**Hand-over after the customer visit: steering servo for a 1/10 buggy**

The customer builds a 1/10 radio-controlled off-road buggy. They need a standard-size five-wire steering servo for new cars and as a spare. The car's receiver board drives the motor, closes the position loop and cuts the power, so the servo carries no control board. They want 100,000 a year, and it is a cheap product: cost counts in every piece.

**Performance at 6 V**
- 6 kg cm (0.59 N m) at stall, and 0.2 N m for long periods.
- 60 degrees in 0.2 s without load.
- At least 45 degrees each way. A wrong command may drive it to the end of its travel at full power, and the position sensing must survive that.
- No more than 2 degrees of free play at the horn.

**Fit**
- Opening in a thin plate, 41 x 20.5 mm. The servo can be tipped in, lead end first. Four screws on 49.5 x 10 mm.
- Output axis 9.8 mm from the middle of the opening, toward the lead end.
- At most 30 mm below the plate's top face and 22 mm above it, horn included. At most 55 g.
- Standard 25-tooth output spline, 5.8 mm.
- Steering link on a 2 mm ball stud at 21.6 mm radius, or a 2.5 mm stud at 18.5 mm.
- Lead of at least 120 mm to a five-way ZH header, 1.5 mm pitch. The board gives the motor up to 1 A, gives the sensor 3.3 V at up to 2 mA, and reads a voltage that rises evenly with angle.

**Use**
- Dust, grit and wet grass, but no immersion.
- A dealer should be able to change the motor or a stripped gear with a screwdriver, pliers and a soldering iron.

**Our side**
We are a small plastics and gear shop. Our finest gear hob is module 0.3, and assembly is by hand.

---

Heights are measured from the servo's underside.

## What the steering link does to the servo

Three cases size the parts:
- **Stall:** 0.59 N m / 21.6 mm = 27 N sideways at the horn's top, or 32 N with the stud at 18.5 mm.
- **End of travel at full power:** the same torque, taken inside the case.
- **Long holding at 0.2 N m:** a heat case for the motor.

## Decisions

**1. Motor and four gear stages.** Stall torque times no-load speed must reach 0.59 N m x 5.24 rad/s / 0.76 = 4.1 W, if each mesh passes about 93%. A brushed can motor, 17 x 18 mm, wound for 3 mN m and 13,000 rpm would give just that at 0.8 A, with nothing for starting, gear drag and the shaft's O-ring. So ours is wound for 3.05 mN m and 15,900 rpm (1,665 rad/s), which is 5.1 W. It draws 1 A at stall, all that the board gives. The 0.01 N m that turns the O-ring adds under 2% to the gear loads below.

The ratio must be near 260. Three stages would need 6.4:1 each. A 10-tooth pinion then needs a 64-tooth wheel, 19.6 mm across at module 0.3, and the walls leave 18 mm. Four stages of 10:50, 12:48, 12:48 and 13:42 give 258:1. The last has module 0.4, the others 0.3. Pinions are shifted out by 0.4 module against undercut and wheels in by as much, so the centres stay at 9, 9, 9 and 11 mm.

**2. A train folded onto two pins.** In a row, the shafts would span 38 mm. With half the motor and half the output wheel that makes 55 mm, too long for a 41 mm opening. So the first and third gears share a centre pin, and the second turns above the motor. Motor and output then stand 20 mm apart. The price is height, and a hood over the motor pinion to carry the second gear's pin. The second gear is hollow to clear this hood.

**3. Tooth material by load.** The last mesh carries 0.59 N m / 8.4 mm = 70 N. Over a 3 mm face at module 0.4 that is 58 MPa before the tooth's form factor, which at least doubles it. The third mesh, 27 N on 1.6 mm at module 0.3, is just as hard. Acetal would fail in both.
- Second and third gears: case-hardened 16MnCr5.
- Output gear: hardened 42CrMo4.
- First gear: acetal. Its pinion sees 7 N on 2.2 mm, 11 MPa before the form factor. Acetal yields near 65 MPa, but fatigue at the tooth root in a warm case is still to be worked out. Its teeth are 0.06 mm thicker, and the mating steel teeth that much thinner.
- Motor pinion: brass.

**4. A three-piece case with the gear deck moulded in.** A two-piece shell would need a separate gear plate, with its own cost and location error. Here the middle case carries the deck, and both covers locate on 1 mm lips. All three are PA6-GF30. At stall the centre pin presses on the top cover with (70 x 6.2 + 27 x 8.9) / 11.1 = 61 N. Over 1.5 x 1.95 mm that is 21 MPa, so a cross rib ties its boss to the walls.

**5. Output shaft in bronze above and the deck below.** The link adds up to 32 x 22.1 / 12.15 = 58 N at the upper bearing. If the mesh's 41 N added fully, a 6 x 9 x 3 mm bronze bush would see about 5.5 MPa, and sintered bronze takes over 10 MPa at so slow a swing. Full power into the end stop loads it about as much, with 100 N. A ball bearing would add cost for a slow swing. The shaft's 5 mm foot runs in the deck, so the sensor takes no side load.

The bush's running play would let in grit and water, so a 6 x 1 mm O-ring sits above it, squeezed by 0.13 mm. I estimate its drag at 3 N on a 3 mm radius, 0.01 N m. The boss stands 1.4 mm above the bush to house it, as 0.9 mm would be too thin. That leaves a 0.3 mm lip over the ring and 0.3 mm of air under the horn.

**6. A potentiometer for position.** A magnetic sensor would need a chip and a board. A 5 kilohm potentiometer draws 0.7 mA at 3.3 V and returns the voltage asked for. Its flatted shaft enters the output gear, where a tapered socket grips the tip against play.

**7. Stops ahead of the sensor's own.** A lug on the output gear meets ribs in the top cover at 90 degrees each way. The 220 degree track keeps 20 degrees spare at each end. The lug sweeps the side away from the third gear. At stall it pushes with 0.59 N m / 6.2 mm = 95 N, so each rib has a buttress.

**8. Motor glued in from below.** Face screws would sit under the second gear, and a motor change would mean stripping the train. Instead, two pegs take the torque, elastic glue holds the can in a 6 mm deep pocket, and ribs on the bottom cover catch it if the glue breaks.

**9. Horn and lead.** The horn is PA6-GF30, snug on the spline and held by an M2.5 screw. The five-core ribbon is bonded into a soft TPU strain relief, whose inner collar takes a pull before the solder does.

## Making 100,000 a year

- **Case pieces and horn:** injection moulded, with drafted walls. The pin sockets are cored small and drilled in jigs, since moulded holes scatter by more than the pins' fit. The deck's output bore is reamed in the same jig.
- **First gear:** injection moulded, bore drilled.
- **Steel gears:** metal injection moulded. A hob could not run out past the steps beside the second and third gears' pinions, and the output gear gets its lug and flatted socket in the same shot.
- **Motor pinion:** turned and hobbed.
- **Strain relief:** injection moulded with a slide for the ribbon's slot.
- **Bought:** motor, potentiometer, bush, O-ring, two hardened 1.515 mm pins, capacitor, screws, ribbon, and plug with contacts.

## Assembly and service

1. Press the pinion onto the motor, with the shaft's rear end on an anvil. Solder the capacitor across the tags.
2. Glue the motor in from below. Fit the potentiometer and its two screws.
3. Lower the first gear 0.8 mm off its axis and slide it under the short pin's boss. Press in both pins.
4. Add the second gear, the output gear and the third gear, greasing the pins, the teeth and the output's foot on the way.
5. Grease the O-ring and lay it in the top cover, press the bush in after it, and push the cover on over the spline.
6. Solder the five cores: red and black along the floor to the motor, the others in a loop of slack to the potentiometer. Seat the strain relief.
7. Fit the bottom cover and four 2 x 28 mm screws, which reach 6 mm into the top cover and form their own threads.
8. Centre the output. Fit the horn and its screw with thread lock.

The same four screws open the case, and the horn comes off before the top cover. A new motor comes with its pinion on. The first gear comes out only after the centre pin is drawn with pliers.

## Check against the brief

- **Stall torque 0.59 N m:** to be tested. 0.00305 x 258 x 0.76 = 0.60, of which the O-ring takes about 0.01, with nothing spare if the gears run worse or the winding warms: 20 K cost about 7%. The ratio must then rise, at the expense of speed.
- **0.2 N m for long:** to be tested. With the O-ring's drag it takes 0.35 A, which heats the winding with 0.35² x 6 = 0.74 W. Full stall puts in 6 W, and only the car's board can cut it. So our data sheet sets the board a time limit: after 2 s of stall it cuts the drive to 35%, which still gives the 0.2 N m, until the horn moves again. The 12 J of those 2 s warm a winding with some 1.5 g of copper by about 20 K. A test with repeated stalls must show that the case can't burn a hand nor the winding char; if it fails, the 2 s must come down.
- **60 degrees in 0.2 s:** to be tested. 15,900 / 258 = 62 rpm, or 370 degrees a second, so the swing alone takes 60 / 370 = 0.16 s. Whether the 0.04 s left covers starting and drag must be timed. At 13,000 rpm the swing alone would take the whole 0.2 s.
- **Travel:** met, 90 degrees each way against 45.
- **Full power into the stop:** to be tested. The 95 N leaves out the impact of the spinning rotor, which at 15,900 rpm has 1.22² = 1.5 times the energy that it would have at 13,000. That blow on ribs and teeth must first be worked out from the rotor's inertia.
- **Free play:** to be tested. Tooth backlash gives 0.5 degrees, and with bearing play I estimate 1.4.
- **Opening:** met at nominal size, 40.4 x 20.4 mm at the lower seam. Only 0.13 mm is spare across the width, so samples of the middle case and bottom cover are tried in a 20.5 mm slot through every shift, some of them damp, as nylon swells. If they bind, the case must become narrower. Tipped in over the strain relief, the servo spans √(40.4² + 5.7²) = 40.8 mm of the 41 mm, and some 0.15 mm more for each millimetre of the plate's thickness, so this is to be tried in the car's plate.
- **Screws, output position and spline:** met, 49.5 x 10 mm, 9.8 mm toward the lead end, and 25 teeth on 5.8 mm.
- **Stud holes:** to be tested with the studs. The radii are right, but draft narrows the holes by 0.09 mm toward the bottom, so the studs go in tight.
- **Height:** met, 26 mm of 30 below the plate's face and 18.4 mm of 22 above.
- **Mass:** estimated at 50 g with the lead, to be weighed.
- **Lead and plug:** met, about 140 mm against 120, with a five-way ZH plug.
- **Supply:** met for the sensor, 0.7 mA of 2 mA, but open for the motor. The contacts are rated at 1 A, which is what the motor takes at stall. That leaves nothing for the winding's scatter, and a reversal at full speed would draw nearly 2 A. The board must hold the current to 1 A, which the customer has yet to confirm.
- **Dust and wet grass:** to be tested. The seams overlap and the O-ring closes the output shaft, but its 0.13 mm of squeeze has to outlast the bush's play and wear.
- **Service:** met for the gears with the tools named. The motor change is to be tested, as it depends on how cleanly the glue lets go.
- **Cost:** not costed. Every piece, bought or made, must be priced before release.

The meshes are short of overlap. With all plays against them I estimate a contact ratio of 1.1 in the first and 1.2 in the others, so the jigs must hold the pin positions.

We can't release the servo before the motor is proven and the car's board has its current limit and its time limit for a stall.

design.py (build123d, millimetres) builds the pieces and their assembly, and ends with product, the parts list, where each made piece names the folder of its shop programs. Its other words: bodies: what moves as one, the first standing still; joins: how the copies of a body hold; joints: a tree, each at 0 in the pose drawn; stops: copies that meet at the end of a range; couples: gears, screws, belts and cables; cables: drawn only; order: each copy with the way it comes from, and how far; show: about six seconds of the product at work; part_of: the larger machine; yearly: how many are made in a year; spec: the ratings, loads, sizes and flows of such a product; drives: what moves each axis; tools: tool points with their payload; tolerances: datums, sizes and fits that matter, by piece. Part 1 of 2:

FILE: design.py
"""Five-wire RC steering servo, standard size, 6 kg cm."""
import math
from functools import cache

from build123d import *


# ---- Case. Its three mouldings share one origin, the middle of the servo's underside.
CASE_L, CASE_W, CASE_R = 40, 20, 1  # at the upper seam
LOWER_SEAM, UPPER_SEAM = 2.5, 23.7
SEAM_EDGE, BLEND = 0.12, 0.3  # broken edges at the seams; rounded edges elsewhere
DRAFT, BOSS_DRAFT, SHUT_DRAFT = 0.5, 1, 5  # degrees: walls; bosses and ribs; where steel shuts on steel
LEAD, SMALL_LEAD, EDGE = 0.3, 0.2, 0.1  # lead-ins, large and small; small broken edges
CLEAR, END_PLAY, RUN_PLAY = 0.2, 0.25, 0.04  # between pieces that pass; along shafts; in bearings
WHEEL_GAP = 0.35  # between wheels that overlap, more than their end play
WALL, THIN_WALL, RIB, INSIDE_R = 1.2, 1, 0.9, 0.4
LIP_H, LIP_T, LIP_PLAY = 1, 0.9, 0.05  # lips that locate the covers
SCREW_X, SCREW_Y = 17.65, 7.65  # case screws
POST_R, COVER_POST_R, POST_BLEND = 2.1, 1.9, 0.45  # corner posts round them
FLARE = (UPPER_SEAM - LOWER_SEAM) * math.tan(math.radians(DRAFT))  # the middle case widens toward its open end
END_WALL_X = CASE_L / 2 + FLARE
DECK_TOP = 23  # the gear deck lies sunk inside the upper lip
DECK_UNDER = DECK_TOP - WALL

# ---- Top cover
MOTOR_SHOULDER, CABLE_SHOULDER, RAMP_TOP, ROOF = 33, 32.6, 35.5, 35.9
RAMP_X = (-18, -2.8, 17)  # foot, top and far end of the ramp along each side wall
ROOF_X, ROOF_W, ROOF_DRAFT = (-15.8, 18.2), 17.6, 4
LABEL_X, LABEL_W, LABEL_DEPTH = (-15, -3.6), 15.8, 0.25
GROOVE_X, GROOVE_W, ISLAND_R = -2.3, 1.1, 2
DIMPLE_X, DIMPLE_D, DIMPLE_DEPTH = -5.9, 2.4, 0.3
SWELL_D, SWELL_H = 3.8, 0.2
BOSS_D, BOSS_TOP_D, BOSS_TOP, BOSS_BLEND = 12.4, 11.2, 37.3, 0.6
TAB_SPAN, TAB_W, TAB_UNDER, TAB_TOP, TAB_R = 54.5, 17.8, 26, 28.4, 1.4
MOUNT_X, MOUNT_Y, MOUNT_D, MOUNT_SLOT = 49.5, 10, 4.5, 2.4  # hole pattern of the standard-size servo bay
GUSSET_W, GUSSET_H, GUSSET_X, GUSSET_R = 1.5, 0.85, (22, 24.6), 0.45
PILOT_D, PILOT_TOPS = 1.65, (31.6, 33.8)  # for the case screws, cored up to the roof at each end
STOP_T, STOP_R, BUTTRESS_L = 1.6, 4.6, 3  # end-stop ribs: thickness, inner radius and the buttress behind each

# ---- Gear train: module, pinion's teeth, wheel's teeth, profile shift, wheel's face width
STAGES = [(0.3, 10, 50, 0.4, 1), (0.3, 12, 48, 0.4, 2.2), (0.3, 12, 48, 0.4, 1.6), (0.4, 13, 42, 0.4, 3)]
PRESSURE_ANGLE, BACKLASH = 20, 0.05  # the backlash comes off the wheels
THICKER = (0, 0.06, 0, 0)  # by stage: the acetal pinion's teeth gain what its steel wheel's lose
CENTRES = [module * (pinion + wheel) / 2 for module, pinion, wheel, *_ in STAGES]
RATIOS = [wheel / pinion for _, pinion, wheel, *_ in STAGES]
FACES = [stage[-1] for stage in STAGES]
OUTPUT_X = 9.8
CENTRE_X = OUTPUT_X - CENTRES[3]
MOTOR_X = CENTRE_X - CENTRES[0]
PAD_TOP, PAD_D, DECK_RIB_H = 23.2, 3.6, 0.5  # the deck's pads and rib
WHEEL_1_Z = 23.5  # undersides of the gears
WHEEL_2_Z = WHEEL_1_Z + FACES[0] + WHEEL_GAP
GEAR_3_Z = WHEEL_2_Z + FACES[1]
WHEEL_4_Z = GEAR_3_Z + WHEEL_GAP
WHEEL_3_Z = WHEEL_4_Z + FACES[3] + WHEEL_GAP
TRAIN_TOP = WHEEL_3_Z + FACES[2]
GEAR_2_TOP = 33  # a hub above its pinion lengthens the second gear's bore
PIN_D, CENTRE_PIN_L, SHORT_PIN_L = 1.515, 13, 9  # oversize dowel pins, 1.5 s6, never longer than drawn, as both sockets are blind
PIN_BOSS_D, SPACER_D = 3.6, 3
# The pins' sockets are drilled in a jig, as a moulded hole scatters by more than their fit
PIN_SOCKET_D, GEAR_BORE = 1.5, 1.55  # the pins are tight in deck and cover, and the gears turn on them
STEEL_GEAR_BORE = 1.56  # the steel gears' bores are moulded at size, and scatter more than the drilled one
CENTRE_PIN_Z, SHORT_PIN_Z, SOCKET_TOP, SOCKET_LEAD = 21.8, 25.8, 34.9, 0.15
DRILL_POINT, VENT_D = 118, 1  # degrees; the hole in the hood that takes the drill's point
HOOD_D, HOOD_UNDER, HOOD_TOP, HOOD_BOSS_TOP = 6.7, 25.1, 26.1, 27.7  # over the motor pinion
STEP_D, STEP_TOP, HOLLOW_D, HOLLOW_TOP = 9.5, 30.2, 7.3, 28.6  # the second gear's hollow step
PINION_Z, PINION_L, PINION_BORE = 22.5, 2.3, 1.5  # the bore has the shaft's size, and only the knurl's ridges bite
GEAR_1_SLIDE = 0.8  # how far the first gear slides in under the hood

# ---- Output shaft
JOURNAL_D, FOOT_D, FOOT_L = 6, 5, 1.9  # bores of the bush and the deck
HUB_D, COLLAR_D, RELIEF_D, RELIEF_DEPTH = 6, 6.7, 13, 1.8
BUSH_D, BUSH_L, BUSH_Z, BUSH_SEAT_D = 9, 3, 32.9, 8.97  # the bush is sold 0.02 to 0.04 over its size
SEAL_T, SEAL_SEAT_D, SEAL_SEAT_H = 1, 7.7, 1.1  # O-ring above the bush, and its groove in the top cover
SPLINE_TEETH, SPLINE_D, SPLINE_ROOT, SPLINE_PRESS = 25, 5.8, 5.3, 0.015  # 25-tooth servo spline; the horn is that much tight a side
SPLINE_Z, SHAFT_TOP, SOCKET_L = 37.3, 40.5, 6.7
SOCKET_KNEE = 2  # above the shoulder, where the potentiometer's socket begins to taper
LUG_R, LUG_W, LUG_H, TRAVEL = (5, 7.4), 2, 2, 90  # stop lug, and degrees each way
THREAD_D, THREAD_PITCH, THREAD_L, TAP_DRILL, TAP_HOLE_L = 2.5, 0.45, 6.5, 2.05, 9

# ---- Horn, from the underside of its hub
HORN_Z, HORN_H, HORN_PARTING = 37.6, 6.8, 5.8
HORN_HUB_D, HORN_TIP_D, HORN_EDGE = 9.4, 7.4, 0.6
HORN_HOLES = ((18.5, 2.5), (21.6, 2))  # radius and diameter, for ball studs
REACH = HORN_HOLES[-1][0]
HORN_TIP_UNDER, FLANK_UNDER = 1.6, (1.6, 3.4)  # undersides of the tip, and of the flanks at hub and tip
HORN_RIM, HORN_POCKET, HORN_BORE = 1.5, 2, 6.3
HORN_WEB, HORN_SEAT = 1.3, 3.9

# ---- Motor, potentiometer and capacitor
MOTOR_D, MOTOR_L, MOTOR_Z, MOTOR_EDGE = 17, 18, 21.2, 0.6
BRUSH_CAP_D, BRUSH_CAP_L, MOTOR_BOSS_D, MOTOR_BOSS_H, MOTOR_SHAFT_D = 15.2, 1, 5, 1, 1.5
SHAFT_KNURL = (1.58, 8)  # diameter over its ridges, and their count
PEG_Y, PEG_D, PEG_L, PEG_HOLE = 5, 1.3, 1, (1.6, 1.5)
TAG_Y, TAG_SIZE = 5.5, (1.6, 0.3, 1.5)
CRADLE_L, CRADLE_X, CRADLE_PLAY, SEAT_W = 6, 5.5, 0.15, 2
MOTOR_END = MOTOR_Z - MOTOR_L
SOLDER_Z = (MOTOR_END + WALL) / 2
POT_W, POT_H, POT_R, POT_Z, POT_PLAY, POT_FRAME_W, POT_FRAME_H = 9.5, 5.5, 0.6, 20.3, 0.12, 11.8, 4.5
POT_BUSH_H, POT_SHAFT_D, POT_FLAT, POT_SHAFT_L, POT_SLIT = 0.7, 3, 0.8, 7, (0.6, 5)
POT_PIN_X, POT_PIN_PITCH, POT_PIN_SIZE = 3.8, 2.5, (0.3, 1, 2.5)
POT_SCREW_Y, POT_PILOT_D, POT_BOSS_D, POT_CLAMP = 6.35, 1.4, 3.4, 0.1  # a screw each side; the bosses end short, so that the heads clamp the body
POT_KEY, POT_RIB_Y, POT_RIB_R, POT_CRUSH = 1.6, 2.6, 0.5, 0.04  # its cut corner; the crush ribs that keep it from turning
POT_BACK = POT_Z - POT_H
CAP_D, CAP_T, CAP_X, CAP_LEAD_D, CAP_PITCH, CAP_BENDS, CAP_BEND_R = 4, 1.6, -5.2, 0.45, 2.5, (-3.1, -2.2), 0.6

# ---- Bottom cover and screws
CORNER_RELIEF, CORNER_DEPTH = 4.6, 0.35
SCREW_D, SCREW_PITCH, SCREW_HOLE = 2, 0.8, 2.1  # thread-forming
CASE_SCREW_L, HEAD_D, HEAD_H, HEAD_SEAT, HEAD_BORE = 28, 3.2, 1.2, 1.7, 3.4
POT_SCREW_D, POT_SCREW_PITCH, POT_SCREW_L, WASHER_D, WASHER_T = 1.7, 0.65, 5, 4.8, 0.4
HORN_SCREW_L, HORN_HEAD_D, HORN_HEAD_H = 6, 5, 2.1  # ISO 7045

# ---- Lead
CABLE_Z, CORE_D = 3.9, 0.8
CORE_COLOURS = ["#7a4a3a plastic", "#e3a81c plastic", "white plastic", "#d2352b plastic", "black plastic"]
WAYS = len(CORE_COLOURS)
COLLAR_SIZE, COLLAR_T, SLEEVE_ROOT, SLEEVE_TIP, SLEEVE_L, SLEEVE_R = (6.4, 3.5), 0.9, (5.6, 2.8), (5.2, 2.1), 4, 0.5
NECK_W, NECK_H, NECK_SQUEEZE = 5.6, 2 * (CABLE_Z - LOWER_SEAM), 0.5  # the bottom cover squeezes the neck in its notch
ANCHOR_SIZE = (7.6, 4.4)  # the inner collar, which takes a pull on the ribbon
SLACK_X, FLOOR_RUN_X = 8.8, (-2, 11)  # the cores' ways inside the case
PLUG_PITCH, PLUG_W, PLUG_BODY_W, PLUG_L, PLUG_H, PLUG_FLANGE = 1.5, 9, 7.7, 5, 2.7, 0.8  # JST ZH, five ways
CAVITY_SIZE, LANCE_W, LANCE_Y, LANCE_SLIT = (1.15, 1.7), 0.7, (1.5, 3.5), 0.2
CONTACT_SIZE, CONTACT_Y, HEADER_PIN, BARB = (1.1, 3.7, 1.65), 0.8, 0.5, (0.6, 0.3)
PLUG_AT, PLUG_TURN = (-41.3, -4.1, PLUG_H / 2), 13
# The ribbon's middle as it lies round the case, and its roll in degrees.
RIBBON = [(29.2, -1.3, 3.5, 62), (32.4, -4.9, 3.1, 105), (35.1, -8.3, 2.6, 120), (37.1, -13.3, 2.2, 120), (36.6, -19.2, 2.1, 105),
          (33.9, -24.8, 2.1, 105), (29.1, -27.6, 2.1, 100), (24.1, -30.2, 2, 80), (19.2, -34.3, 1.9, 55), (14.5, -36.9, 1.8, 40),
          (8.8, -40.7, 1.4, -5), (0.9, -45.3, 1.6, -35), (-7.7, -49.8, 2, -65), (-14.1, -48.3, 2.1, -75), (-21.8, -41.2, 2.1, -90),
          (-29.9, -32.1, 1.8, -130), (-34.8, -21.6, 1.4, -160), (-36.7, -14.3, 1.3, -180)]

UP, DOWN = (Align.CENTER, Align.CENTER, Align.MIN), (Align.CENTER, Align.CENTER, Align.MAX)
AHEAD = (Align.CENTER, Align.MIN, Align.CENTER)
SCREWS = [(sx * SCREW_X, sy * SCREW_Y) for sx in (-1, 1) for sy in (-1, 1)]
DECK_SOCKETS = [(MOTOR_X, HOOD_BOSS_TOP, SHORT_PIN_Z), (CENTRE_X, WHEEL_1_Z, CENTRE_PIN_Z)]  # place, mouth and floor
COVER_SOCKETS = [(MOTOR_X, GEAR_2_TOP + END_PLAY), (CENTRE_X, TRAIN_TOP + END_PLAY)]  # place and mouth
PLUG = Location(PLUG_AT, (0, 0, PLUG_TURN))


def lean(height, draft=DRAFT):
    return abs(height) * math.tan(math.radians(draft))


def polar(radius, angle):
    return radius * math.cos(angle), radius * math.sin(angle)


def top_edges(builder):
    return builder.faces().sort_by(Axis.Z)[-1].edges()


def bottom_edges(builder):
    return builder.faces().sort_by(Axis.Z)[0].edges()


def plate(length, width, radius=0, x=0, y=0):
    with BuildSketch() as outline:
        with Locations((x, y)):
            if radius:
                RectangleRounded(length, width, radius)
            else:
                Rectangle(length, width)
    return outline.sketch


def drafted(sketch, start, end, draft=DRAFT, blend=0):
    """A sketch drawn from one height to another, narrowing on the way; blend rounds its far edge."""
    with BuildPart() as solid:
        extrude(Plane.XY.offset(start) * sketch, abs(end - start), dir=(0, 0, math.copysign(1, end - start)), taper=draft)
        if blend:
            fillet(top_edges(solid) if end > start else bottom_edges(solid), blend)
    return solid.part


def across(points, width, plane=Plane.XZ):
    """A side view drawn across a width."""
    with BuildPart() as solid:
        with BuildSketch(plane):
            Polygon(*points, align=None)
        extrude(amount=width / 2, both=True)
    return solid.part


def turned(*points, x=0, y=0):
    """A round solid through (diameter, height) points, about an upright axis."""
    with BuildPart() as solid:
        with BuildSketch(Plane.XZ):
            Polygon((0, points[0][1]), *[(d / 2, z) for d, z in points if d], (0, points[-1][1]), align=None)
        revolve(axis=Axis.Z)
    return Pos(x, y) * solid.part


def boss(d, tip, root, x=0, y=0, draft=BOSS_DRAFT):
    """A drafted round boss or core pin, d across at its tip."""
    return turned((d, tip), (d + 2 * lean(tip - root, draft), root), x=x, y=y)


def socket(d, mouth, floor, lead=LEAD, x=0, y=0, draft=0):
    """A blind seat with a lead-in at its mouth."""
    return turned((d + 2 * lead, mouth), (d, mouth + math.copysign(lead, floor - mouth)), (d - 2 * lean(floor - mouth, draft), floor), x=x, y=y)


def pin_socket(mouth, floor, x, stock):
    """A gear pin's socket, which ends in the drill's point; with stock, the smaller hole that is cored for it."""
    d = PIN_SOCKET_D
    if stock:
        return socket(d - 2 * stock, mouth, floor, SOCKET_LEAD + stock, x=x)
    way, point = math.copysign(1, floor - mouth), d / 2 / math.tan(math.radians(DRILL_POINT / 2))
    return turned((d + 2 * SOCKET_LEAD, mouth), (d, mouth + way * SOCKET_LEAD), (d, floor), (0, floor + way * point), x=x)


def bore(d, bottom, top, lead=SMALL_LEAD, x=0):
    """A bore with a lead-in at each end."""
    return turned((d + 2 * lead, bottom), (d, bottom + lead), (d, top - lead), (d + 2 * lead, top), x=x)


def knurl_outline(d, crest_d, count):
    """A straight knurl: narrow round ridges on a diameter."""
    ridge_r = crest_d - d
    with BuildSketch() as outline:
        Circle(d / 2)
        with PolarLocations(crest_d / 2 - ridge_r, count, start_angle=180 / count):
            Circle(ridge_r)
    return outline.sketch


# ---------------------------------------------------------------- case

def room_outline(wall, post_r, inset=0, blend=POST_BLEND):
    """The inside of the case between its four corner posts."""
    with BuildSketch() as outline:
        Rectangle(CASE_L - 2 * (wall + inset), CASE_W - 2 * (wall + inset))
        with GridLocations(2 * SCREW_X + CASE_W, 2 * SCREW_Y + CASE_W, 2, 2):
            RectangleRounded(CASE_W + 2 * (post_r + inset), CASE_W + 2 * (post_r + inset), post_r + inset, mode=Mode.SUBTRACT)
        fillet(outline.vertices().group_by(lambda v: min(CASE_L / 2 - abs(v.X), CASE_W / 2 - abs(v.Y)))[0], blend)
    return outline.sketch


def inside_lip(wall, post_r, inset=0):
    return room_outline(wall, post_r, inset + LIP_PLAY + LIP_T, BLEND)


def lip(wall, post_r, seam, inset=0):
    """A lip on a seam, with a lead-in, that fits the room of the case piece above it."""
    with BuildPart() as ring:
        add(drafted(room_outline(wall, post_r, inset + LIP_PLAY), seam, seam + LIP_H, 0))
        chamfer(top_edges(ring), LEAD)
        add(drafted(inside_lip(wall, post_r, inset), seam, seam + LIP_H, 0), mode=Mode.SUBTRACT)
    return ring.part


def wall_view(inset=0):
    """Side view of the top cover's walls, or of the room between them."""
    end = CASE_L / 2
    return [(-end, UPPER_SEAM), (end, UPPER_SEAM), (end, CABLE_SHOULDER - 1.5 * inset), (RAMP_X[2] - inset / 3, RAMP_TOP - inset),
            (RAMP_X[1], RAMP_TOP - inset), (RAMP_X[0], MOTOR_SHOULDER - inset), (-end, MOTOR_SHOULDER - inset)]


def roof_view(inset=0):
    """Side view of the roof, which slopes at both ends, or of the room under it."""
    start, end = RAMP_X[0] + inset / 2, CASE_L / 2 + EDGE - inset
    return [(start, UPPER_SEAM), (end, UPPER_SEAM), (end, CABLE_SHOULDER - inset / 4), (ROOF_X[1] - inset / 2, ROOF - inset),
            (ROOF_X[0] + inset / 2, ROOF - inset), (start, MOTOR_SHOULDER - inset)]


def cover_room(grow=0):
    """The gear room under the top cover."""
    inset = WALL - grow
    with BuildPart() as vault:
        add(across(roof_view(inset), ROOF_W - 2 * inset))
        fillet([e for e in vault.edges() if e.center().Z > CABLE_SHOULDER], INSIDE_R)
    with BuildPart() as room:
        add(across(wall_view(inset), CASE_W))
        add(vault.part)
        add(drafted(room_outline(THIN_WALL, COVER_POST_R, -grow), UPPER_SEAM, ROOF), mode=Mode.INTERSECT)
    return room.part


def mounting_tabs():
    knee, toe = GUSSET_X
    end, base = toe + (toe - knee) * GUSSET_R / GUSSET_H, TAB_UNDER + THIN_WALL
    with BuildPart() as gussets:
        side = [(end, base), (end, TAB_TOP - GUSSET_R), (knee, TAB_TOP + GUSSET_H)]
        add(across(side + [(-x, z) for x, z in side[::-1]], GUSSET_W))
        fillet(top_edges(gussets).filter_by(Axis.Y), 2 * GUSSET_W)
        fillet([e for e in gussets.edges() if abs(e.center().Y) > EDGE and e.center().Z > TAB_TOP - GUSSET_R], GUSSET_R)
    with BuildPart() as roots:
        for z, way in ((TAB_UNDER, -1), (TAB_TOP, 1)):
            with BuildSketch(Plane.XZ):
                with Locations((0, z)):
                    Rectangle(2 * (CASE_L / 2 - lean(z - UPPER_SEAM) + BLEND), 2 * BLEND)
                with Locations((0, z + way * BLEND)):
                    with GridLocations(2 * (CASE_L / 2 - lean(z - UPPER_SEAM) + BLEND), 0, 2, 1):
                        Circle(BLEND, mode=Mode.SUBTRACT)
            extrude(amount=TAB_W / 2 - BLEND, both=True)
    with BuildPart() as tabs:
        add(drafted(plate(TAB_SPAN, TAB_W, TAB_R), TAB_UNDER, TAB_TOP, BOSS_DRAFT, BLEND / 2))
        with BuildSketch():
            with GridLocations(MOUNT_X, MOUNT_Y, 2, 2):
                Circle(MOUNT_D / 2)
            with GridLocations(MOUNT_X + MOUNT_D, MOUNT_Y, 2, 2):
                Rectangle(MOUNT_D, MOUNT_SLOT)
        extrude(amount=TAB_TOP, mode=Mode.SUBTRACT)
        add(gussets.part)
        add(roots.part)
    return tabs.part


def cover_skin():
    outside = drafted(plate(CASE_L, CASE_W, CASE_R), UPPER_SEAM, BOSS_TOP)
    label_floor = ROOF - LABEL_DEPTH
    with BuildPart() as walls:
        add(across(wall_view(), 2 * CASE_W))
        add(outside, mode=Mode.INTERSECT)
        rim = [e for e in walls.edges() if abs(e.center().Y) > ROOF_W / 2 or e.center().X < THIN_WALL - CASE_L / 2]
        fillet([e for e in rim if e.center().Z > CABLE_SHOULDER - THIN_WALL], BLEND)
        chamfer(bottom_edges(walls), SEAM_EDGE)
    with BuildPart() as skin:
        # roof, which stands in from the side walls
        add(across(roof_view(), CASE_W))
        add(drafted(plate(2 * CASE_L, ROOF_W), CABLE_SHOULDER - THIN_WALL, ROOF, ROOF_DRAFT), mode=Mode.INTERSECT)
        fillet([e for e in skin.edges() if e.center().Z > MOTOR_SHOULDER + BLEND], BLEND)
        add(outside, mode=Mode.INTERSECT)
        # label recess
        add(drafted(plate(LABEL_X[1] - LABEL_X[0], LABEL_W, BLEND, x=sum(LABEL_X) / 2), ROOF, label_floor, ROOF_DRAFT), mode=Mode.SUBTRACT)
        # cross groove, bent round the island over the centre pin
        with BuildSketch(Plane.XY.offset(RAMP_TOP)):
            with Locations((GROOVE_X, 0)):
                Circle(ISLAND_R + GROOVE_W)
                Rectangle(CASE_W, CASE_W, align=(Align.MAX, Align.CENTER), mode=Mode.SUBTRACT)
                Rectangle(GROOVE_W, CASE_W, align=(Align.MIN, Align.CENTER))
                Circle(ISLAND_R, mode=Mode.SUBTRACT)
        extrude(amount=ROOF - RAMP_TOP, mode=Mode.SUBTRACT)
        add(walls.part)
        # dimple, and the swelling over the short pin
        add(turned((DIMPLE_D, label_floor), (DIMPLE_D - 2 * DIMPLE_DEPTH, label_floor - DIMPLE_DEPTH), x=DIMPLE_X), mode=Mode.SUBTRACT)
        add(turned((SWELL_D, label_floor), (SWELL_D / 2, label_floor + SWELL_H), x=MOTOR_X))
        # output boss
        add(turned((BOSS_D, ROOF), (BOSS_TOP_D, BOSS_TOP), x=OUTPUT_X))
        fillet(top_edges(skin), BOSS_BLEND)
        fillet([e for e in skin.edges().filter_by(GeomType.CIRCLE) if math.isclose(e.radius, BOSS_D / 2)], BOSS_BLEND)
        add(mounting_tabs())
    return skin.part


@cache
def make_top_cover(stock=0):
    """The moulding has stock in the pins' sockets, which are drilled."""
    in_roof, rib_edge = ROOF - WALL / 2, GEAR_2_TOP + END_PLAY + CLEAR
    stop_x, stop_l = OUTPUT_X - (LUG_W + STOP_T) / 2, CASE_W / 2 - THIN_WALL / 2 - STOP_R
    with BuildPart() as cover:
        add(cover_skin())
        add(cover_room(), mode=Mode.SUBTRACT)
        # bush housing and pin bosses, tied by a rib; a cross rib leads the centre pin's load into the walls
        add(boss(BUSH_D + 2 * THIN_WALL, BUSH_Z, in_roof, x=OUTPUT_X))
        add(drafted(plate(OUTPUT_X - MOTOR_X, RIB, x=(OUTPUT_X + MOTOR_X) / 2), in_roof, rib_edge, BOSS_DRAFT))
        add(drafted(plate(RIB, CASE_W - THIN_WALL, x=CENTRE_X), RAMP_TOP - WALL / 2, rib_edge, BOSS_DRAFT))
        for x, thrust_face in COVER_SOCKETS:
            add(boss(PIN_BOSS_D, thrust_face, in_roof, x=x))
            add(pin_socket(thrust_face, SOCKET_TOP, x, stock), mode=Mode.SUBTRACT)
        # end stops for the output gear's lug, each with its buttress
        for side in (-1, 1):
            stop = plate(STOP_T, stop_l, x=stop_x, y=side * (STOP_R + stop_l / 2))
            buttress = plate(BUTTRESS_L + STOP_T / 2, WALL, x=stop_x - (BUTTRESS_L + STOP_T / 2) / 2, y=side * sum(LUG_R) / 2)
            for rib in (stop, buttress):
                add(drafted(rib, WHEEL_3_Z + CLEAR, RAMP_TOP - WALL / 2, -DRAFT))
        # bush seat, the O-ring's groove above it, and shaft hole
        seal_top = BUSH_Z + BUSH_L + SEAL_SEAT_H
        add(socket(BUSH_SEAT_D, BUSH_Z, BUSH_Z + BUSH_L, x=OUTPUT_X), mode=Mode.SUBTRACT)
        add(turned((SEAL_SEAT_D, BUSH_Z), (SEAL_SEAT_D, seal_top - SMALL_LEAD), (SEAL_SEAT_D - 2 * SMALL_LEAD, seal_top), x=OUTPUT_X), mode=Mode.SUBTRACT)
        add(boss(JOURNAL_D + 2 * CLEAR, BOSS_TOP, BUSH_Z, x=OUTPUT_X), mode=Mode.SUBTRACT)
        # pilot holes
        for x, y in SCREWS:
            add(socket(PILOT_D, UPPER_SEAM, PILOT_TOPS[x > 0], LEAD, x, y, DRAFT), mode=Mode.SUBTRACT)
    return cover.part


def case_room(grow=0):
    """The room under the deck."""
    return drafted(room_outline(WALL, POST_R, -FLARE - grow), LOWER_SEAM, DECK_UNDER + grow, blend=INSIDE_R)


def pinion_room():
    """The motor's centring bore, which narrows into the room round the pinion."""
    d, top = MOTOR_BOSS_D + RUN_PLAY, MOTOR_Z + MOTOR_BOSS_H + END_PLAY
    return turned((d + 2 * LEAD, MOTOR_Z), (d, MOTOR_Z + LEAD), (d, top), (d - 2 * lean(HOOD_UNDER - top, SHUT_DRAFT), HOOD_UNDER), x=MOTOR_X)


def pot_outline(play=0, radius=POT_R, x=0):
    """The potentiometer's square body, with the cut corner that lets it in one way only."""
    with BuildSketch() as outline:
        Rectangle(POT_W + play, POT_W + play)
        chamfer(outline.vertices().sort_by(lambda v: v.X + v.Y)[0], POT_KEY)
        fillet(outline.vertices(), radius)
    return Pos(x, 0) * outline.sketch


@cache
def make_middle_case(stock=0):
    """The moulding has stock in the pins' sockets, which are drilled, and in the output's bore, which is reamed."""
    in_walls, in_deck = CASE_W - WALL, DECK_UNDER + WALL / 2
    cradle_end, pocket = MOTOR_Z - CRADLE_L, MOTOR_D + CRADLE_PLAY
    cradle_x = ((WALL - CASE_L) / 2, MOTOR_X + CRADLE_X)
    with BuildPart() as case:
        add(drafted(plate(2 * END_WALL_X, CASE_W + 2 * FLARE, CASE_R + FLARE), LOWER_SEAM, UPPER_SEAM))
        chamfer(top_edges(case) + bottom_edges(case), SEAM_EDGE)
        add(case_room(), mode=Mode.SUBTRACT)
        add(lip(THIN_WALL, COVER_POST_R, UPPER_SEAM))
        add(drafted(inside_lip(THIN_WALL, COVER_POST_R), UPPER_SEAM, DECK_TOP, 0), mode=Mode.SUBTRACT)
        # hood over the motor pinion, open toward the first gear, with the boss of the short pin
        with BuildPart():
            add(boss(HOOD_D, HOOD_TOP, DECK_TOP, x=MOTOR_X))
            add(boss(2 * (tip_radius(0, wheel=True) + WHEEL_GAP), DECK_TOP, HOOD_TOP, x=CENTRE_X), mode=Mode.SUBTRACT)
            add(boss(PIN_BOSS_D, HOOD_BOSS_TOP, HOOD_UNDER, x=MOTOR_X))
        # pads under the first gear and the output gear, and the curved rib that stiffens the deck
        add(boss(PAD_D, WHEEL_1_Z, DECK_TOP, x=CENTRE_X))
        add(boss(HUB_D + 2 * LEAD, PAD_TOP, DECK_TOP, x=OUTPUT_X))
        with BuildSketch(Plane.XY.offset(DECK_TOP)):
            with Locations((CENTRE_X, 0)):
                Circle(CENTRES[3] + RIB / 2)
                Circle(CENTRES[3] - RIB / 2, mode=Mode.SUBTRACT)
                Rectangle(CASE_L, CASE_W - 2 * THIN_WALL - LIP_T, align=(Align.MIN, Align.CENTER), mode=Mode.INTERSECT)
            with Locations((OUTPUT_X, 0)):
                Circle(HUB_D / 2 + CLEAR, mode=Mode.SUBTRACT)
        extrude(amount=DECK_RIB_H)
        # the motor's seat, with two pegs that take its torque
        add(boss(MOTOR_BOSS_D + 2 * WALL, MOTOR_Z, DECK_UNDER, x=MOTOR_X))
        add(boss(PAD_D, MOTOR_Z, DECK_UNDER, x=CENTRE_X))
        add(drafted(plate(SEAT_W, in_walls, x=MOTOR_X), DECK_UNDER, MOTOR_Z, BOSS_DRAFT))
        for y in (-PEG_Y, PEG_Y):
            add(turned((PEG_D, MOTOR_Z), (PEG_D, MOTOR_Z - PEG_L + SMALL_LEAD), (PEG_D - 2 * SMALL_LEAD, MOTOR_Z - PEG_L), x=MOTOR_X, y=y))
        # the pocket in which its can is glued
        with BuildPart():
            add(boss(pocket + 2 * THIN_WALL, cradle_end, in_deck, x=MOTOR_X, draft=DRAFT))
            add(drafted(plate(cradle_x[1] - cradle_x[0], in_walls, x=sum(cradle_x) / 2), in_deck, cradle_end))
            add(turned((pocket + 2 * LEAD, cradle_end), (pocket + 2 * lean(CRADLE_L), cradle_end + LEAD), (pocket, MOTOR_Z), (pocket, in_deck), x=MOTOR_X), mode=Mode.SUBTRACT)
        # the potentiometer's pocket, and a screw boss on each side that is tied to the wall
        with BuildPart():
            add(drafted(plate(POT_FRAME_W, POT_FRAME_W, THIN_WALL, x=OUTPUT_X), DECK_UNDER, DECK_UNDER - POT_FRAME_H, BOSS_DRAFT))
            add(drafted(plate(POT_BOSS_D, in_walls, x=OUTPUT_X), DECK_UNDER, POT_BACK + POT_CLAMP))
            add(drafted(pot_outline(POT_PLAY, INSIDE_R, OUTPUT_X), DECK_UNDER, POT_BACK, -DRAFT), mode=Mode.SUBTRACT)
            # its seat: a boss, and a cross of ribs that reaches under both screws' heads
            add(boss(FOOT_D + 2 * WALL, POT_Z, DECK_UNDER, x=OUTPUT_X))
            for size in ((WALL, POT_W + THIN_WALL), (POT_W + THIN_WALL, WALL)):
                add(drafted(plate(*size, x=OUTPUT_X), DECK_UNDER, POT_Z, BOSS_DRAFT))
            # crush ribs, each with a lead-in
            rib_x, rib_end = POT_W / 2 - POT_CRUSH + POT_RIB_R, DECK_UNDER - POT_FRAME_H
            rib = turned((POT_RIB_R, rib_end), (2 * POT_RIB_R, rib_end + 2 * LEAD), (2 * POT_RIB_R, DECK_UNDER), x=OUTPUT_X)
            with GridLocations(2 * rib_x, 2 * POT_RIB_Y, 2, 2):
                add(rib)
        # bores
        add(pinion_room(), mode=Mode.SUBTRACT)
        for x, mouth, floor in DECK_SOCKETS:
            add(pin_socket(mouth, floor, x, stock), mode=Mode.SUBTRACT)
        add(boss(VENT_D, HOOD_UNDER, SHORT_PIN_Z, x=MOTOR_X, draft=0), mode=Mode.SUBTRACT)
        add(bore(FOOT_D - 2 * stock, POT_Z, PAD_TOP, SMALL_LEAD + stock, x=OUTPUT_X), mode=Mode.SUBTRACT)
        for y in (-POT_SCREW_Y, POT_SCREW_Y):
            add(socket(POT_PILOT_D, POT_BACK + POT_CLAMP, POT_BACK + POT_SCREW_L + THIN_WALL, SMALL_LEAD, OUTPUT_X, y, DRAFT), mode=Mode.SUBTRACT)
        for x, y in SCREWS:
            add(turned((SCREW_HOLE + FLARE, LOWER_SEAM), (SCREW_HOLE, (LOWER_SEAM + UPPER_SEAM) / 2), (SCREW_HOLE + FLARE, UPPER_SEAM), x=x, y=y), mode=Mode.SUBTRACT)
        # notch for the strain relief
        with Locations((CASE_L / 2, 0, LOWER_SEAM)):
            Box(3 * WALL, NECK_W, NECK_H, align=UP, mode=Mode.SUBTRACT)
    return case.part


@cache
def make_bottom_cover():
    with BuildPart() as cover:
        add(drafted(plate(2 * END_WALL_X, CASE_W + 2 * FLARE, CASE_R + FLARE), LOWER_SEAM, 0, BOSS_DRAFT, BLEND))
        chamfer(top_edges(cover), SEAM_EDGE)
        # corners relieved round the screws
        with BuildSketch():
            with GridLocations(2 * END_WALL_X, CASE_W + 2 * FLARE, 2, 2):
                RectangleRounded(2 * CORNER_RELIEF, 2 * CORNER_RELIEF, HEAD_BORE / 2)
        extrude(amount=CORNER_DEPTH, mode=Mode.SUBTRACT)
        # tray and lip, which is open at the strain relief
        add(lip(WALL, POST_R, LOWER_SEAM, -FLARE))
        add(drafted(inside_lip(WALL, POST_R, -FLARE), LOWER_SEAM, WALL, 0, SMALL_LEAD), mode=Mode.SUBTRACT)
        with Locations((END_WALL_X - WALL, 0, WALL)):
            Box(2 * WALL, ANCHOR_SIZE[0] + 2 * CLEAR, 2 * LOWER_SEAM, align=(Align.MAX, Align.CENTER, Align.MIN), mode=Mode.SUBTRACT)
        # ribs that catch the motor if a knock breaks its glue
        for side in (-1, 1):
            add(drafted(plate(RIB, SEAT_W, x=MOTOR_X, y=side * (MOTOR_D - SEAT_W) / 2), WALL, MOTOR_END - END_PLAY, BOSS_DRAFT))
        # counterbores
        for x, y in SCREWS:
            add(boss(HEAD_BORE, HEAD_SEAT, 0, x, y), mode=Mode.SUBTRACT)
            add(boss(SCREW_HOLE + CLEAR, HEAD_SEAT, LOWER_SEAM, x, y), mode=Mode.SUBTRACT)
    return cover.part


# ---------------------------------------------------------------- gear train and horn

def tip_radius(stage, wheel):
    module, pinion_teeth, wheel_teeth, shift, _ = STAGES[stage]
    return module * (wheel_teeth / 2 + 1 - shift if wheel else pinion_teeth / 2 + 1 + shift)


def teeth(stage, wheel, toward, z=0):
    """Involute outline with round roots. A pinion points a tooth toward its mate, and a wheel a gap."""
    module, pinion_teeth, wheel_teeth, shift, _ = STAGES[stage]
    count, shift = (wheel_teeth, -shift) if wheel else (pinion_teeth, shift)
    alpha, pitch, step = math.radians(PRESSURE_ANGLE), module * count / 2, 2 * math.pi / count
    base, tip = pitch * math.cos(alpha), tip_radius(stage, wheel)
    root = tip - 2.25 * module
    form = max(base, root + 0.25 * module)
    thickness = module * (math.pi / 2 + 2 * shift * math.tan(alpha)) + (-BACKLASH - THICKER[stage] if wheel else THICKER[stage])

    def half_angle(radius):
        roll = math.acos(base / radius)
        return thickness / (2 * pitch) + math.tan(alpha) - alpha - math.tan(roll) + roll

    radii = [form + (tip - form) * k / 4 for k in range(5)]
    rising, falling = ([polar(r, side * half_angle(r)) for r in radii] for side in (-1, 1))
    with BuildLine() as tooth:
        Spline(*rising)
        ThreePointArc(rising[-1], (tip, 0), falling[-1])
        Spline(*falling[::-1])
        ThreePointArc(falling[0], polar(root, step / 2), polar(form, step - half_angle(form)))
    turns = [toward + (k + wheel / 2) * 360 / count for k in range(count)]
    return Plane.XY.offset(z) * Face(Wire([edge.rotate(Axis.Z, turn) for turn in turns for edge in tooth.edges()]))


def spline_outline(press=0, turn=0):
    step = 2 * math.pi / SPLINE_TEETH
    corners = ((SPLINE_D, -0.1), (SPLINE_D, 0.1), (SPLINE_ROOT, 0.4), (SPLINE_ROOT, 0.6))  # shares of a pitch
    with BuildSketch() as outline:
        Polygon(*[polar(d / 2 - press, (k + share) * step) for k in range(SPLINE_TEETH) for d, share in corners], rotation=turn, align=None)
    return outline.sketch


def key_outline():
    """The potentiometer's flatted shaft."""
    with BuildSketch() as outline:
        Circle(POT_SHAFT_D / 2)
        with Locations((POT_FLAT, 0)):
            Rectangle(POT_SHAFT_D, 2 * POT_SHAFT_D, align=(Align.MIN, Align.CENTER), mode=Mode.SUBTRACT)
    return outline.sketch


@cache
def make_motor_pinion():
    with BuildPart() as pinion:
        extrude(teeth(0, wheel=False, toward=0), PINION_L)
        add(socket(PINION_BORE, 0, PINION_L, EDGE), mode=Mode.SUBTRACT)
    return pinion.part


@cache
def make_first_gear(stock=0):
    """The blank has stock in its bore, which is drilled to size."""
    top = GEAR_3_Z - WHEEL_1_Z
    with BuildPart() as gear:
        extrude(teeth(0, wheel=True, toward=180), FACES[0])
        extrude(teeth(1, wheel=False, toward=180, z=FACES[0]), top - FACES[0])
        add(bore(GEAR_BORE - 2 * stock, 0, top, EDGE + stock), mode=Mode.SUBTRACT)
    return gear.part


@cache
def make_second_gear():
    """Hollow underneath, to clear the hood. A hub at each end lengthens its bore."""
    seat, hollow, step, top, hub = (z - WHEEL_2_Z for z in (HOOD_BOSS_TOP, HOLLOW_TOP, STEP_TOP, TRAIN_TOP, GEAR_2_TOP))
    with BuildPart() as gear:
        extrude(teeth(1, wheel=True, toward=0), FACES[1])
        add(boss(STEP_D, step, FACES[1]))
        extrude(teeth(2, wheel=False, toward=0, z=step), top - step)
        add(boss(HOLLOW_D, hollow, 0), mode=Mode.SUBTRACT)
        add(boss(PIN_BOSS_D, seat, hollow))
        add(boss(SPACER_D, hub, top))
        add(bore(STEEL_GEAR_BORE, seat, hub, EDGE), mode=Mode.SUBTRACT)
    return gear.part


@cache
def make_third_gear():
    """Its pinion faces down, and stands on the first gear by a spacer."""
    wheel = WHEEL_3_Z - GEAR_3_Z
    with BuildPart() as gear:
        add(boss(SPACER_D, 0, WHEEL_GAP))
        extrude(teeth(3, wheel=False, toward=0, z=WHEEL_GAP), wheel - WHEEL_GAP)
        extrude(teeth(2, wheel=True, toward=180, z=wheel), FACES[2])
        add(bore(STEEL_GEAR_BORE, 0, wheel + FACES[2], EDGE), mode=Mode.SUBTRACT)
    return gear.part


@cache
def make_output_gear(tapped=True):
    """Heights run from the shoulder that stands on the deck. The moulding has its journals at size, and no thread."""
    wheel, collar, spline, top = (z - PAD_TOP for z in (WHEEL_4_Z, BUSH_Z - END_PLAY, SPLINE_Z, SHAFT_TOP))
    foot, journal, face = FOOT_D - RUN_PLAY, JOURNAL_D - RUN_PLAY, wheel + FACES[3]
    with BuildPart() as splines:
        add(drafted(spline_outline(), spline - LEAD, top, DRAFT / 2))
        add(turned((SPLINE_D + 2 * EDGE, spline - LEAD), (SPLINE_D + 2 * EDGE, top - LEAD - EDGE), (SPLINE_D - 2 * LEAD, top)), mode=Mode.INTERSECT)
    with BuildPart() as gear:
        extrude(teeth(3, wheel=True, toward=180, z=wheel), FACES[3])
        add(boss(RELIEF_D, wheel + RELIEF_DEPTH, wheel), mode=Mode.SUBTRACT)
        # foot, hub, thrust collar, journal and spline
        add(turned((foot - 2 * LEAD, -FOOT_L), (foot, LEAD - FOOT_L), (foot, 0)))
        add(boss(HUB_D, 0, wheel + RELIEF_DEPTH))
        add(boss(COLLAR_D, collar, face))
        add(turned((journal, collar), (journal, spline - LEAD), (SPLINE_ROOT - 2 * EDGE, spline)))  # straight through bush and O-ring
        add(splines.part)
        # stop lug
        add(drafted(plate(LUG_R[1] - LUG_R[0], LUG_W, BLEND, x=sum(LUG_R) / 2), face, face + LUG_H))
        # keyed socket for the potentiometer, whose tapered end grips the shaft's tip across its flat
        add(drafted(key_outline(), -FOOT_L, SOCKET_KNEE, 0), mode=Mode.SUBTRACT)
        add(drafted(key_outline(), SOCKET_KNEE, SOCKET_L - FOOT_L, BOSS_DRAFT), mode=Mode.SUBTRACT)
        # its mouth, wide in the foot so that the shaft takes no side load, and the horn screw's hole
        add(turned((POT_SHAFT_D + CLEAR, -FOOT_L), (POT_SHAFT_D + CLEAR, 0), (POT_FLAT, POT_SHAFT_D / 2)), mode=Mode.SUBTRACT)
        if tapped:
            add(turned((THREAD_D, top), (THREAD_D, top - THREAD_L), (TAP_DRILL, top - THREAD_L), (TAP_DRILL, top - TAP_HOLE_L)), mode=Mode.SUBTRACT)
        else:
            add(socket(TAP_DRILL, top, top - TAP_HOLE_L, EDGE, draft=DRAFT / 2), mode=Mode.SUBTRACT)
    return gear.part


def make_output_bush():
    """Sold sized and soaked in oil. It is pressed in on a mandrel, and its bore is not cut."""
    with BuildPart() as bush:
        Cylinder(BUSH_D / 2, BUSH_L, align=UP)
        chamfer(bush.edges().filter_by(GeomType.CIRCLE), SMALL_LEAD)
        add(bore(JOURNAL_D, 0, BUSH_L, EDGE), mode=Mode.SUBTRACT)
    return bush.part


def make_shaft_seal():
    """An O-ring, drawn squeezed between the output's journal and its groove, which it grips."""
    inner, outer = JOURNAL_D - RUN_PLAY, SEAL_SEAT_D + RUN_PLAY
    with BuildPart() as seal:
        with BuildSketch(Plane.XZ):
            with Locations(((inner + outer) / 4, SEAL_T / 2)):
                RectangleRounded((outer - inner) / 2, SEAL_T, BLEND)
        revolve(axis=Axis.Z)
    return seal.part


def make_gear_pin(length):
    with BuildPart() as pin:
        Cylinder(PIN_D / 2, length, align=UP)
        chamfer(pin.edges().filter_by(GeomType.CIRCLE), EDGE)
    return pin.part


def horn_outline(inset=0):
    """Hub and tip, joined by their tangents."""
    hub, tip = HORN_HUB_D / 2 - inset, HORN_TIP_D / 2 - inset
    slant = math.acos((hub - tip) / REACH)
    x, y = polar(tip, slant)
    with BuildSketch() as outline:
        with BuildLine():
            at_hub = ThreePointArc(polar(hub, slant), (-hub, 0), polar(hub, -slant))
            at_tip = ThreePointArc((REACH + x, -y), (REACH + tip, 0), (REACH + x, y))
            Line(at_hub @ 1, at_tip @ 0)
            Line(at_tip @ 1, at_hub @ 0)
        make_face()
    return outline.sketch


@cache
def make_horn():
    inner_hole, spline_top = HORN_HOLES[0][0], SHAFT_TOP - HORN_Z
    slope = (FLANK_UNDER[1] - FLANK_UNDER[0]) / REACH
    start, end = -HORN_HUB_D, REACH + HORN_TIP_D
    with BuildSketch() as pocket:
        add(horn_outline(HORN_RIM))
        Rectangle(inner_hole, HORN_HUB_D, align=(Align.MIN, Align.CENTER), mode=Mode.INTERSECT)
        Circle(HORN_HUB_D / 2 + EDGE, mode=Mode.SUBTRACT)
        with Locations((inner_hole, 0)):
            Circle(HORN_TIP_D / 2 + EDGE, mode=Mode.SUBTRACT)
        fillet(pocket.vertices(), INSIDE_R)
    with BuildPart() as horn:
        # arm, its flanks deeper at the hub than at the tip
        add(drafted(horn_outline(), HORN_PARTING, 0))
        add(across([(start, 0), (end, 0), (end, FLANK_UNDER[0] + end * slope), (start, FLANK_UNDER[0] + start * slope)], 2 * HORN_HUB_D), mode=Mode.SUBTRACT)
        # hub, the two bosses at the tip, and the rounded top
        add(boss(HORN_HUB_D - 2 * lean(HORN_PARTING), 0, HORN_PARTING, draft=DRAFT))
        for radius, _ in HORN_HOLES:
            add(boss(HORN_TIP_D - 2 * lean(HORN_PARTING - HORN_TIP_UNDER), HORN_TIP_UNDER, HORN_PARTING, x=radius, draft=DRAFT))
        add(drafted(horn_outline(), HORN_PARTING, HORN_H, BOSS_DRAFT, HORN_EDGE))
        # pockets, the upper one with a rounded mouth
        add(drafted(pocket.sketch, HORN_H, HORN_H - HORN_POCKET, BOSS_DRAFT, BLEND), mode=Mode.SUBTRACT)
        fillet(horn.faces().sort_by(Axis.Z)[-1].inner_wires()[0].edges(), INSIDE_R)
        add(drafted(pocket.sketch, FLANK_UNDER[0], HORN_H - HORN_POCKET - HORN_WEB, BOSS_DRAFT, BLEND), mode=Mode.SUBTRACT)
        # ball stud holes
        for radius, d in HORN_HOLES:
            add(socket(d, HORN_H, HORN_TIP_UNDER, EDGE, x=radius, draft=DRAFT), mode=Mode.SUBTRACT)
        # counterbore
        add(boss(HORN_BORE, HORN_SEAT, HORN_H), mode=Mode.SUBTRACT)
        # screw hole, and spline socket with its lead-in
        add(boss(THREAD_D + CLEAR, HORN_SEAT, spline_top), mode=Mode.SUBTRACT)
        add(drafted(spline_outline(SPLINE_PRESS, 180), 0, spline_top, DRAFT / 2), mode=Mode.SUBTRACT)
        add(turned((SPLINE_D + LEAD, 0), (SPLINE_ROOT - LEAD, 2 * LEAD)), mode=Mode.SUBTRACT)
    return horn.part


# ---------------------------------------------------------------- electrics and screws

def make_motor():
    """Its front face lies on z = 0."""
    with BuildPart() as motor:
        Cylinder(MOTOR_D / 2, MOTOR_L - BRUSH_CAP_L, align=DOWN)
        fillet(top_edges(motor), MOTOR_EDGE)
        Cylinder(BRUSH_CAP_D / 2, MOTOR_L, align=DOWN)
        Cylinder(MOTOR_BOSS_D / 2, MOTOR_BOSS_H, align=UP)
        with Locations((0, 0, -MOTOR_L)):
            Cylinder(MOTOR_BOSS_D / 2, MOTOR_BOSS_H, align=DOWN)
            with GridLocations(0, 2 * TAG_Y, 1, 2):
                Box(*TAG_SIZE, align=DOWN)
        with GridLocations(0, 2 * PEG_Y, 1, 2):
            Cylinder(PEG_HOLE[0] / 2, PEG_HOLE[1], align=DOWN, mode=Mode.SUBTRACT)
        add(boss(MOTOR_SHAFT_D + RUN_PLAY, -MOTOR_L - MOTOR_BOSS_H, MOTOR_BOSS_H, draft=0), mode=Mode.SUBTRACT)
    return motor.part


def make_motor_shaft():
    """Its rear end lies open in the brush cap's boss, where an anvil backs it while the pinion is pressed on."""
    seat = PINION_Z - MOTOR_Z
    with BuildPart() as shaft:
        add(boss(MOTOR_SHAFT_D, seat + PINION_L, -MOTOR_L - MOTOR_BOSS_H, draft=0))
        chamfer(top_edges(shaft), EDGE)
        add(drafted(knurl_outline(MOTOR_SHAFT_D, *SHAFT_KNURL), seat + LEAD, seat + PINION_L - LEAD, 0))
    return shaft.part


def make_potentiometer():
    """Its front face lies on z = 0."""
    with BuildPart() as body:
        add(drafted(pot_outline(), -POT_H, 0, 0))
        chamfer(top_edges(body), LEAD)
        Cylinder((FOOT_D - RUN_PLAY) / 2, POT_BUSH_H, align=UP)
        with Locations((POT_PIN_X, 0, -POT_H)):
            with GridLocations(0, POT_PIN_PITCH, 1, 3):
                Box(*POT_PIN_SIZE, align=DOWN)
        add(boss(POT_SHAFT_D + RUN_PLAY, WALL - POT_H, POT_BUSH_H, draft=0), mode=Mode.SUBTRACT)
    return body.part


def make_potentiometer_shaft():
    with BuildPart() as shaft:
        add(drafted(key_outline(), POT_BUSH_H, POT_SHAFT_L, 0))
        chamfer(top_edges(shaft), LEAD)
        # its two halves stand 0.2 wider when free and spring against the output gear's socket; drawn as fitted
        add(drafted(plate(2 * POT_SHAFT_D, POT_SLIT[0]), POT_SHAFT_L, POT_SHAFT_L - POT_SLIT[1], 0), mode=Mode.SUBTRACT)
        add(boss(POT_SHAFT_D, WALL - POT_H + END_PLAY, POT_BUSH_H, draft=0))
    return shaft.part


def make_capacitor():
    """A ceramic disc whose leads are spread to the motor's tags; its origin lies between the tags."""
    at_tag = TAG_Y - (TAG_SIZE[1] + CAP_LEAD_D) / 2
    with BuildPart() as capacitor:
        with Locations((CAP_X, 0)):
            Cylinder(CAP_D / 2, CAP_T)
        fillet(capacitor.edges().filter_by(GeomType.CIRCLE), CAP_T / 3)
        for side in (-1, 1):
            near, far = side * CAP_PITCH / 2, side * at_tag
            with BuildLine() as lead:
                FilletPolyline((CAP_X, near), (CAP_BENDS[0], near), (CAP_BENDS[1], far), (TAG_SIZE[0] / 2, far), radius=CAP_BEND_R)
            with BuildSketch(Plane(lead.line @ 0, z_dir=lead.line % 0)):
                Circle(CAP_LEAD_D / 2)
            sweep(path=lead.line)
    return capacitor.part


def make_screw(d, length, head_d, head_h, washer=False):
    """Pan head with a cross recess. The head bears on z = 0 and the shank points to -z."""
    arm, floor = head_d / 3, head_h / 3
    with BuildPart() as screw:
        Cylinder(head_d / 2, head_h, align=UP)
        fillet(top_edges(screw), head_h / 2)
        if washer:
            Cylinder(WASHER_D / 2, WASHER_T, align=UP)
        add(turned((d, 0), (d, LEAD - length), (d - 2 * LEAD, -length)))
        for plane in (Plane.XZ, Plane.YZ):
            add(across([(-arm, head_h), (-arm / 3, floor), (arm / 3, floor), (arm, head_h)], d / 4, plane), mode=Mode.SUBTRACT)
    return screw.part


def ribbon_slot():
    """It is tightest at the sleeve's tip."""
    with BuildPart() as slot:
        with BuildSketch(Plane.YZ.offset(COLLAR_T + SLEEVE_L)):
            RectangleRounded(WAYS * CORE_D, CORE_D, BLEND)
        extrude(amount=-(SLEEVE_L + WALL + 2 * COLLAR_T), taper=-DRAFT)
    return slot.part


@cache
def make_strain_relief():
    """It points along +x from the outside of the end wall."""
    with BuildPart() as sleeve:
        with BuildSketch(Plane.YZ.offset(COLLAR_T)):
            RectangleRounded(*SLEEVE_ROOT, SLEEVE_R)
        with BuildSketch(Plane.YZ.offset(COLLAR_T + SLEEVE_L)):
            RectangleRounded(*SLEEVE_TIP, SLEEVE_R)
        loft()
        fillet(sleeve.faces().sort_by(Axis.X)[-1].edges(), SMALL_LEAD)
        # a collar on each side of the wall
        for x, size in ((0, COLLAR_SIZE), (-WALL - COLLAR_T, ANCHOR_SIZE)):
            with BuildSketch(Plane.YZ.offset(x)):
                RectangleRounded(*size, SLEEVE_R)
            extrude(amount=COLLAR_T)
        Box(WALL, NECK_W, NECK_H + NECK_SQUEEZE, align=(Align.MAX, Align.CENTER, Align.CENTER))
        add(ribbon_slot(), mode=Mode.SUBTRACT)
    return sleeve.part


def make_plug_housing():
    """The cores enter at y = 0, and the plug points to +y."""
    lance_l, ceiling = LANCE_Y[1] - LANCE_Y[0], CAVITY_SIZE[1] / 2
    with BuildPart() as plug:
        Box(PLUG_BODY_W, PLUG_L, PLUG_H, align=AHEAD)
        chamfer(plug.faces().sort_by(Axis.Y)[-1].edges(), SMALL_LEAD)
        Box(PLUG_W, PLUG_FLANGE, PLUG_H, align=AHEAD)
        with GridLocations(PLUG_PITCH, 0, WAYS, 1):
            Box(CAVITY_SIZE[0], CONTACT_Y + CONTACT_SIZE[1], CAVITY_SIZE[1], align=AHEAD, mode=Mode.SUBTRACT)
            Box(LANCE_W, PLUG_L, LANCE_W, align=AHEAD, mode=Mode.SUBTRACT)
        # lances, whose barbs latch the contacts
        with BuildSketch():
            with Locations((0, LANCE_Y[0])):
                with GridLocations(PLUG_PITCH, 0, WAYS, 1):
                    Rectangle(LANCE_W + 2 * LANCE_SLIT, lance_l + LANCE_SLIT, align=(Align.CENTER, Align.MIN))
                    Rectangle(LANCE_W, lance_l, align=(Align.CENTER, Align.MIN), mode=Mode.SUBTRACT)
        extrude(amount=PLUG_H, mode=Mode.SUBTRACT)
        barb = across([(LANCE_Y[1] - BARB[0], ceiling), (LANCE_Y[1], ceiling - BARB[1]), (LANCE_Y[1], ceiling)], LANCE_W, Plane.YZ)
        with GridLocations(PLUG_PITCH, 0, WAYS, 1):
            add(barb)
    return plug.part

def make_plug_contact():
    width, length, height = CONTACT_SIZE
    with BuildPart() as contact:
        Box(width, length, height, align=AHEAD)
        Box(CORE_D, length / 2, CORE_D, align=AHEAD, mode=Mode.SUBTRACT)  # crimp barrel
        Box(HEADER_PIN, length, HEADER_PIN, align=AHEAD, mode=Mode.SUBTRACT)
        with Locations((0, LANCE_Y[1] - CONTACT_Y, height / 2)):  # notch for the lance's barb
            Box(width, BARB[0], BARB[1], align=(Align.CENTER, Align.MAX, Align.MAX), mode=Mode.SUBTRACT)
    return contact.part


def core_path(index):
    """Points and directions of one core: from its terminal through the strain relief, along the ribbon and into its contact."""
    lane = index - WAYS // 2
    y, inlet, outlet = lane * CORE_D, END_WALL_X - WALL - COLLAR_T, END_WALL_X + COLLAR_T + SLEEVE_L
    if index < 3:  # down from the potentiometer, with a loop of slack for soldering
        drop = POT_BACK - POT_PIN_SIZE[2] - CABLE_Z
        r, slant, way = drop / 3, ((index - 1) * POT_PIN_PITCH - y) / drop, []
        for x, z, sense, angles in ((OUTPUT_X + POT_PIN_X - r, drop, -1, range(0, -91, -45)), (SLACK_X, r, 1, range(90, 271, 45))):
            for dx, dz in (polar(r, math.radians(angle)) for angle in angles):
                way.append(((x + dx, y + slant * (z + dz), CABLE_Z + z + dz), (-sense * dz, sense * dx * slant, sense * dx)))
    else:  # along the floor from the motor
        tag_y = TAG_Y if index == WAYS - 1 else -TAG_Y
        way = [((x, side, SOLDER_Z), (1, 0, 0)) for x, side in zip((MOTOR_X + TAG_SIZE[0] / 2, *FLOOR_RUN_X), (tag_y, tag_y, y))]
    way += [((x, y, CABLE_Z), (1, 0, 0)) for x in (inlet, outlet)]
    middle = [Vector(outlet, 0, CABLE_Z), *(Vector(*row[:3]) for row in RIBBON), Vector(PLUG_AT)]
    spots = [Vector(outlet, y, CABLE_Z)]
    for before, at, after, row in zip(middle, middle[1:], middle[2:], RIBBON):
        heading, roll = (after - before).normalized(), math.radians(row[3])
        left = Vector(0, 0, 1).cross(heading).normalized()
        spots.append(at + (left * math.cos(roll) - heading.cross(left) * math.sin(roll)) * y)
    mouth, crimp = ((PLUG * Pos(lane * PLUG_PITCH, depth)).position for depth in (0, CONTACT_Y + CONTACT_SIZE[1] / 2))
    spots.append(mouth)
    way += [(at, after - before) for before, at, after in zip(spots, spots[1:], spots[2:])]
    way += [(at, crimp - mouth) for at in (mouth, crimp)]
    return [["case", [round(v, 3) for v in at], [round(v, 3) for v in Vector(heading).normalized()]] for at, heading in way]


if __name__ == "__main__":
    case_screw = make_screw(SCREW_D, CASE_SCREW_L, HEAD_D, HEAD_H)
    potentiometer_screw = make_screw(POT_SCREW_D, POT_SCREW_L, HEAD_D, HEAD_H + WASHER_T, washer=True)
    horn_screw = make_screw(THREAD_D, HORN_SCREW_L, HORN_HEAD_D, HORN_HEAD_H)
    plug_contact = make_plug_contact()
    assembly = Compound(children=[
        Location((0, 0, 0)) * make_middle_case(),  # Middle case-1
        Location((0, 0, 0)) * make_top_cover(),  # Top cover-1
        Location((0, 0, 0)) * make_bottom_cover(),  # Bottom cover-1
        Location((MOTOR_X, 0, MOTOR_Z)) * make_motor(),  # Motor-1
        Location((MOTOR_X, 0, MOTOR_Z)) * make_motor_shaft(),  # Motor shaft-1
        Location((MOTOR_X, 0, SOLDER_Z)) * make_capacitor(),  # Capacitor-1
        Location((MOTOR_X, 0, PINION_Z)) * make_motor_pinion(),  # Motor pinion-1
        Location((CENTRE_X, 0, CENTRE_PIN_Z)) * make_gear_pin(CENTRE_PIN_L),  # Centre pin-1
        Location((MOTOR_X, 0, SHORT_PIN_Z)) * make_gear_pin(SHORT_PIN_L),  # Short pin-1
        Location((CENTRE_X, 0, WHEEL_1_Z)) * make_first_gear(),  # First gear-1
        Location((MOTOR_X, 0, WHEEL_2_Z)) * make_second_gear(),  # Second gear-1
        Location((CENTRE_X, 0, GEAR_3_Z)) * make_third_gear(),  # Third gear-1
        Location((OUTPUT_X, 0, PAD_TOP)) * make_output_gear(),  # Output gear-1
        Location((OUTPUT_X, 0, BUSH_Z)) * make_output_bush(),  # Output bush-1
        Location((OUTPUT_X, 0, BUSH_Z + BUSH_L)) * make_shaft_seal(),  # Shaft seal-1
        Location((OUTPUT_X, 0, POT_Z)) * make_potentiometer(),  # Potentiometer-1
        Location((OUTPUT_X, 0, POT_Z)) * make_potentiometer_shaft(),  # Potentiometer shaft-1
        *[Location((OUTPUT_X, y, POT_BACK), (180, 0, 0)) * potentiometer_screw for y in (-POT_SCREW_Y, POT_SCREW_Y)],  # Potentiometer screw
        *[Location((x, y, HEAD_SEAT), (180, 0, 0)) * case_screw for x, y in SCREWS],  # Case screw
        Location((OUTPUT_X, 0, HORN_Z), (0, 0, 180)) * make_horn(),  # Horn-1
        Location((OUTPUT_X, 0, HORN_Z + HORN_SEAT), (0, 0, 30)) * horn_screw,  # Horn screw, thread lock-1
        Location((END_WALL_X, 0, CABLE_Z)) * make_strain_relief(),  # Strain relief-1
        PLUG * make_plug_housing(),  # Plug housing-1
        *[PLUG * Pos((way - WAYS // 2) * PLUG_PITCH, CONTACT_Y) * plug_contact for way in range(WAYS)],  # Plug contact
    ])

MOTOR = "brushed DC can motor 17 x 18, 6 V, 15900 rpm, stall 0.00305 N m at 1 A, knurled shaft 1.5"
POTENTIOMETER = "servo potentiometer 9.5 mm, 5k linear, 220 deg, keyed corner, split flatted shaft 3"
PLUG_UNIT = "JST ZH plug, 5 ways, 1.5 mm pitch, 1 A: housing ZHR-5 with crimp contacts"
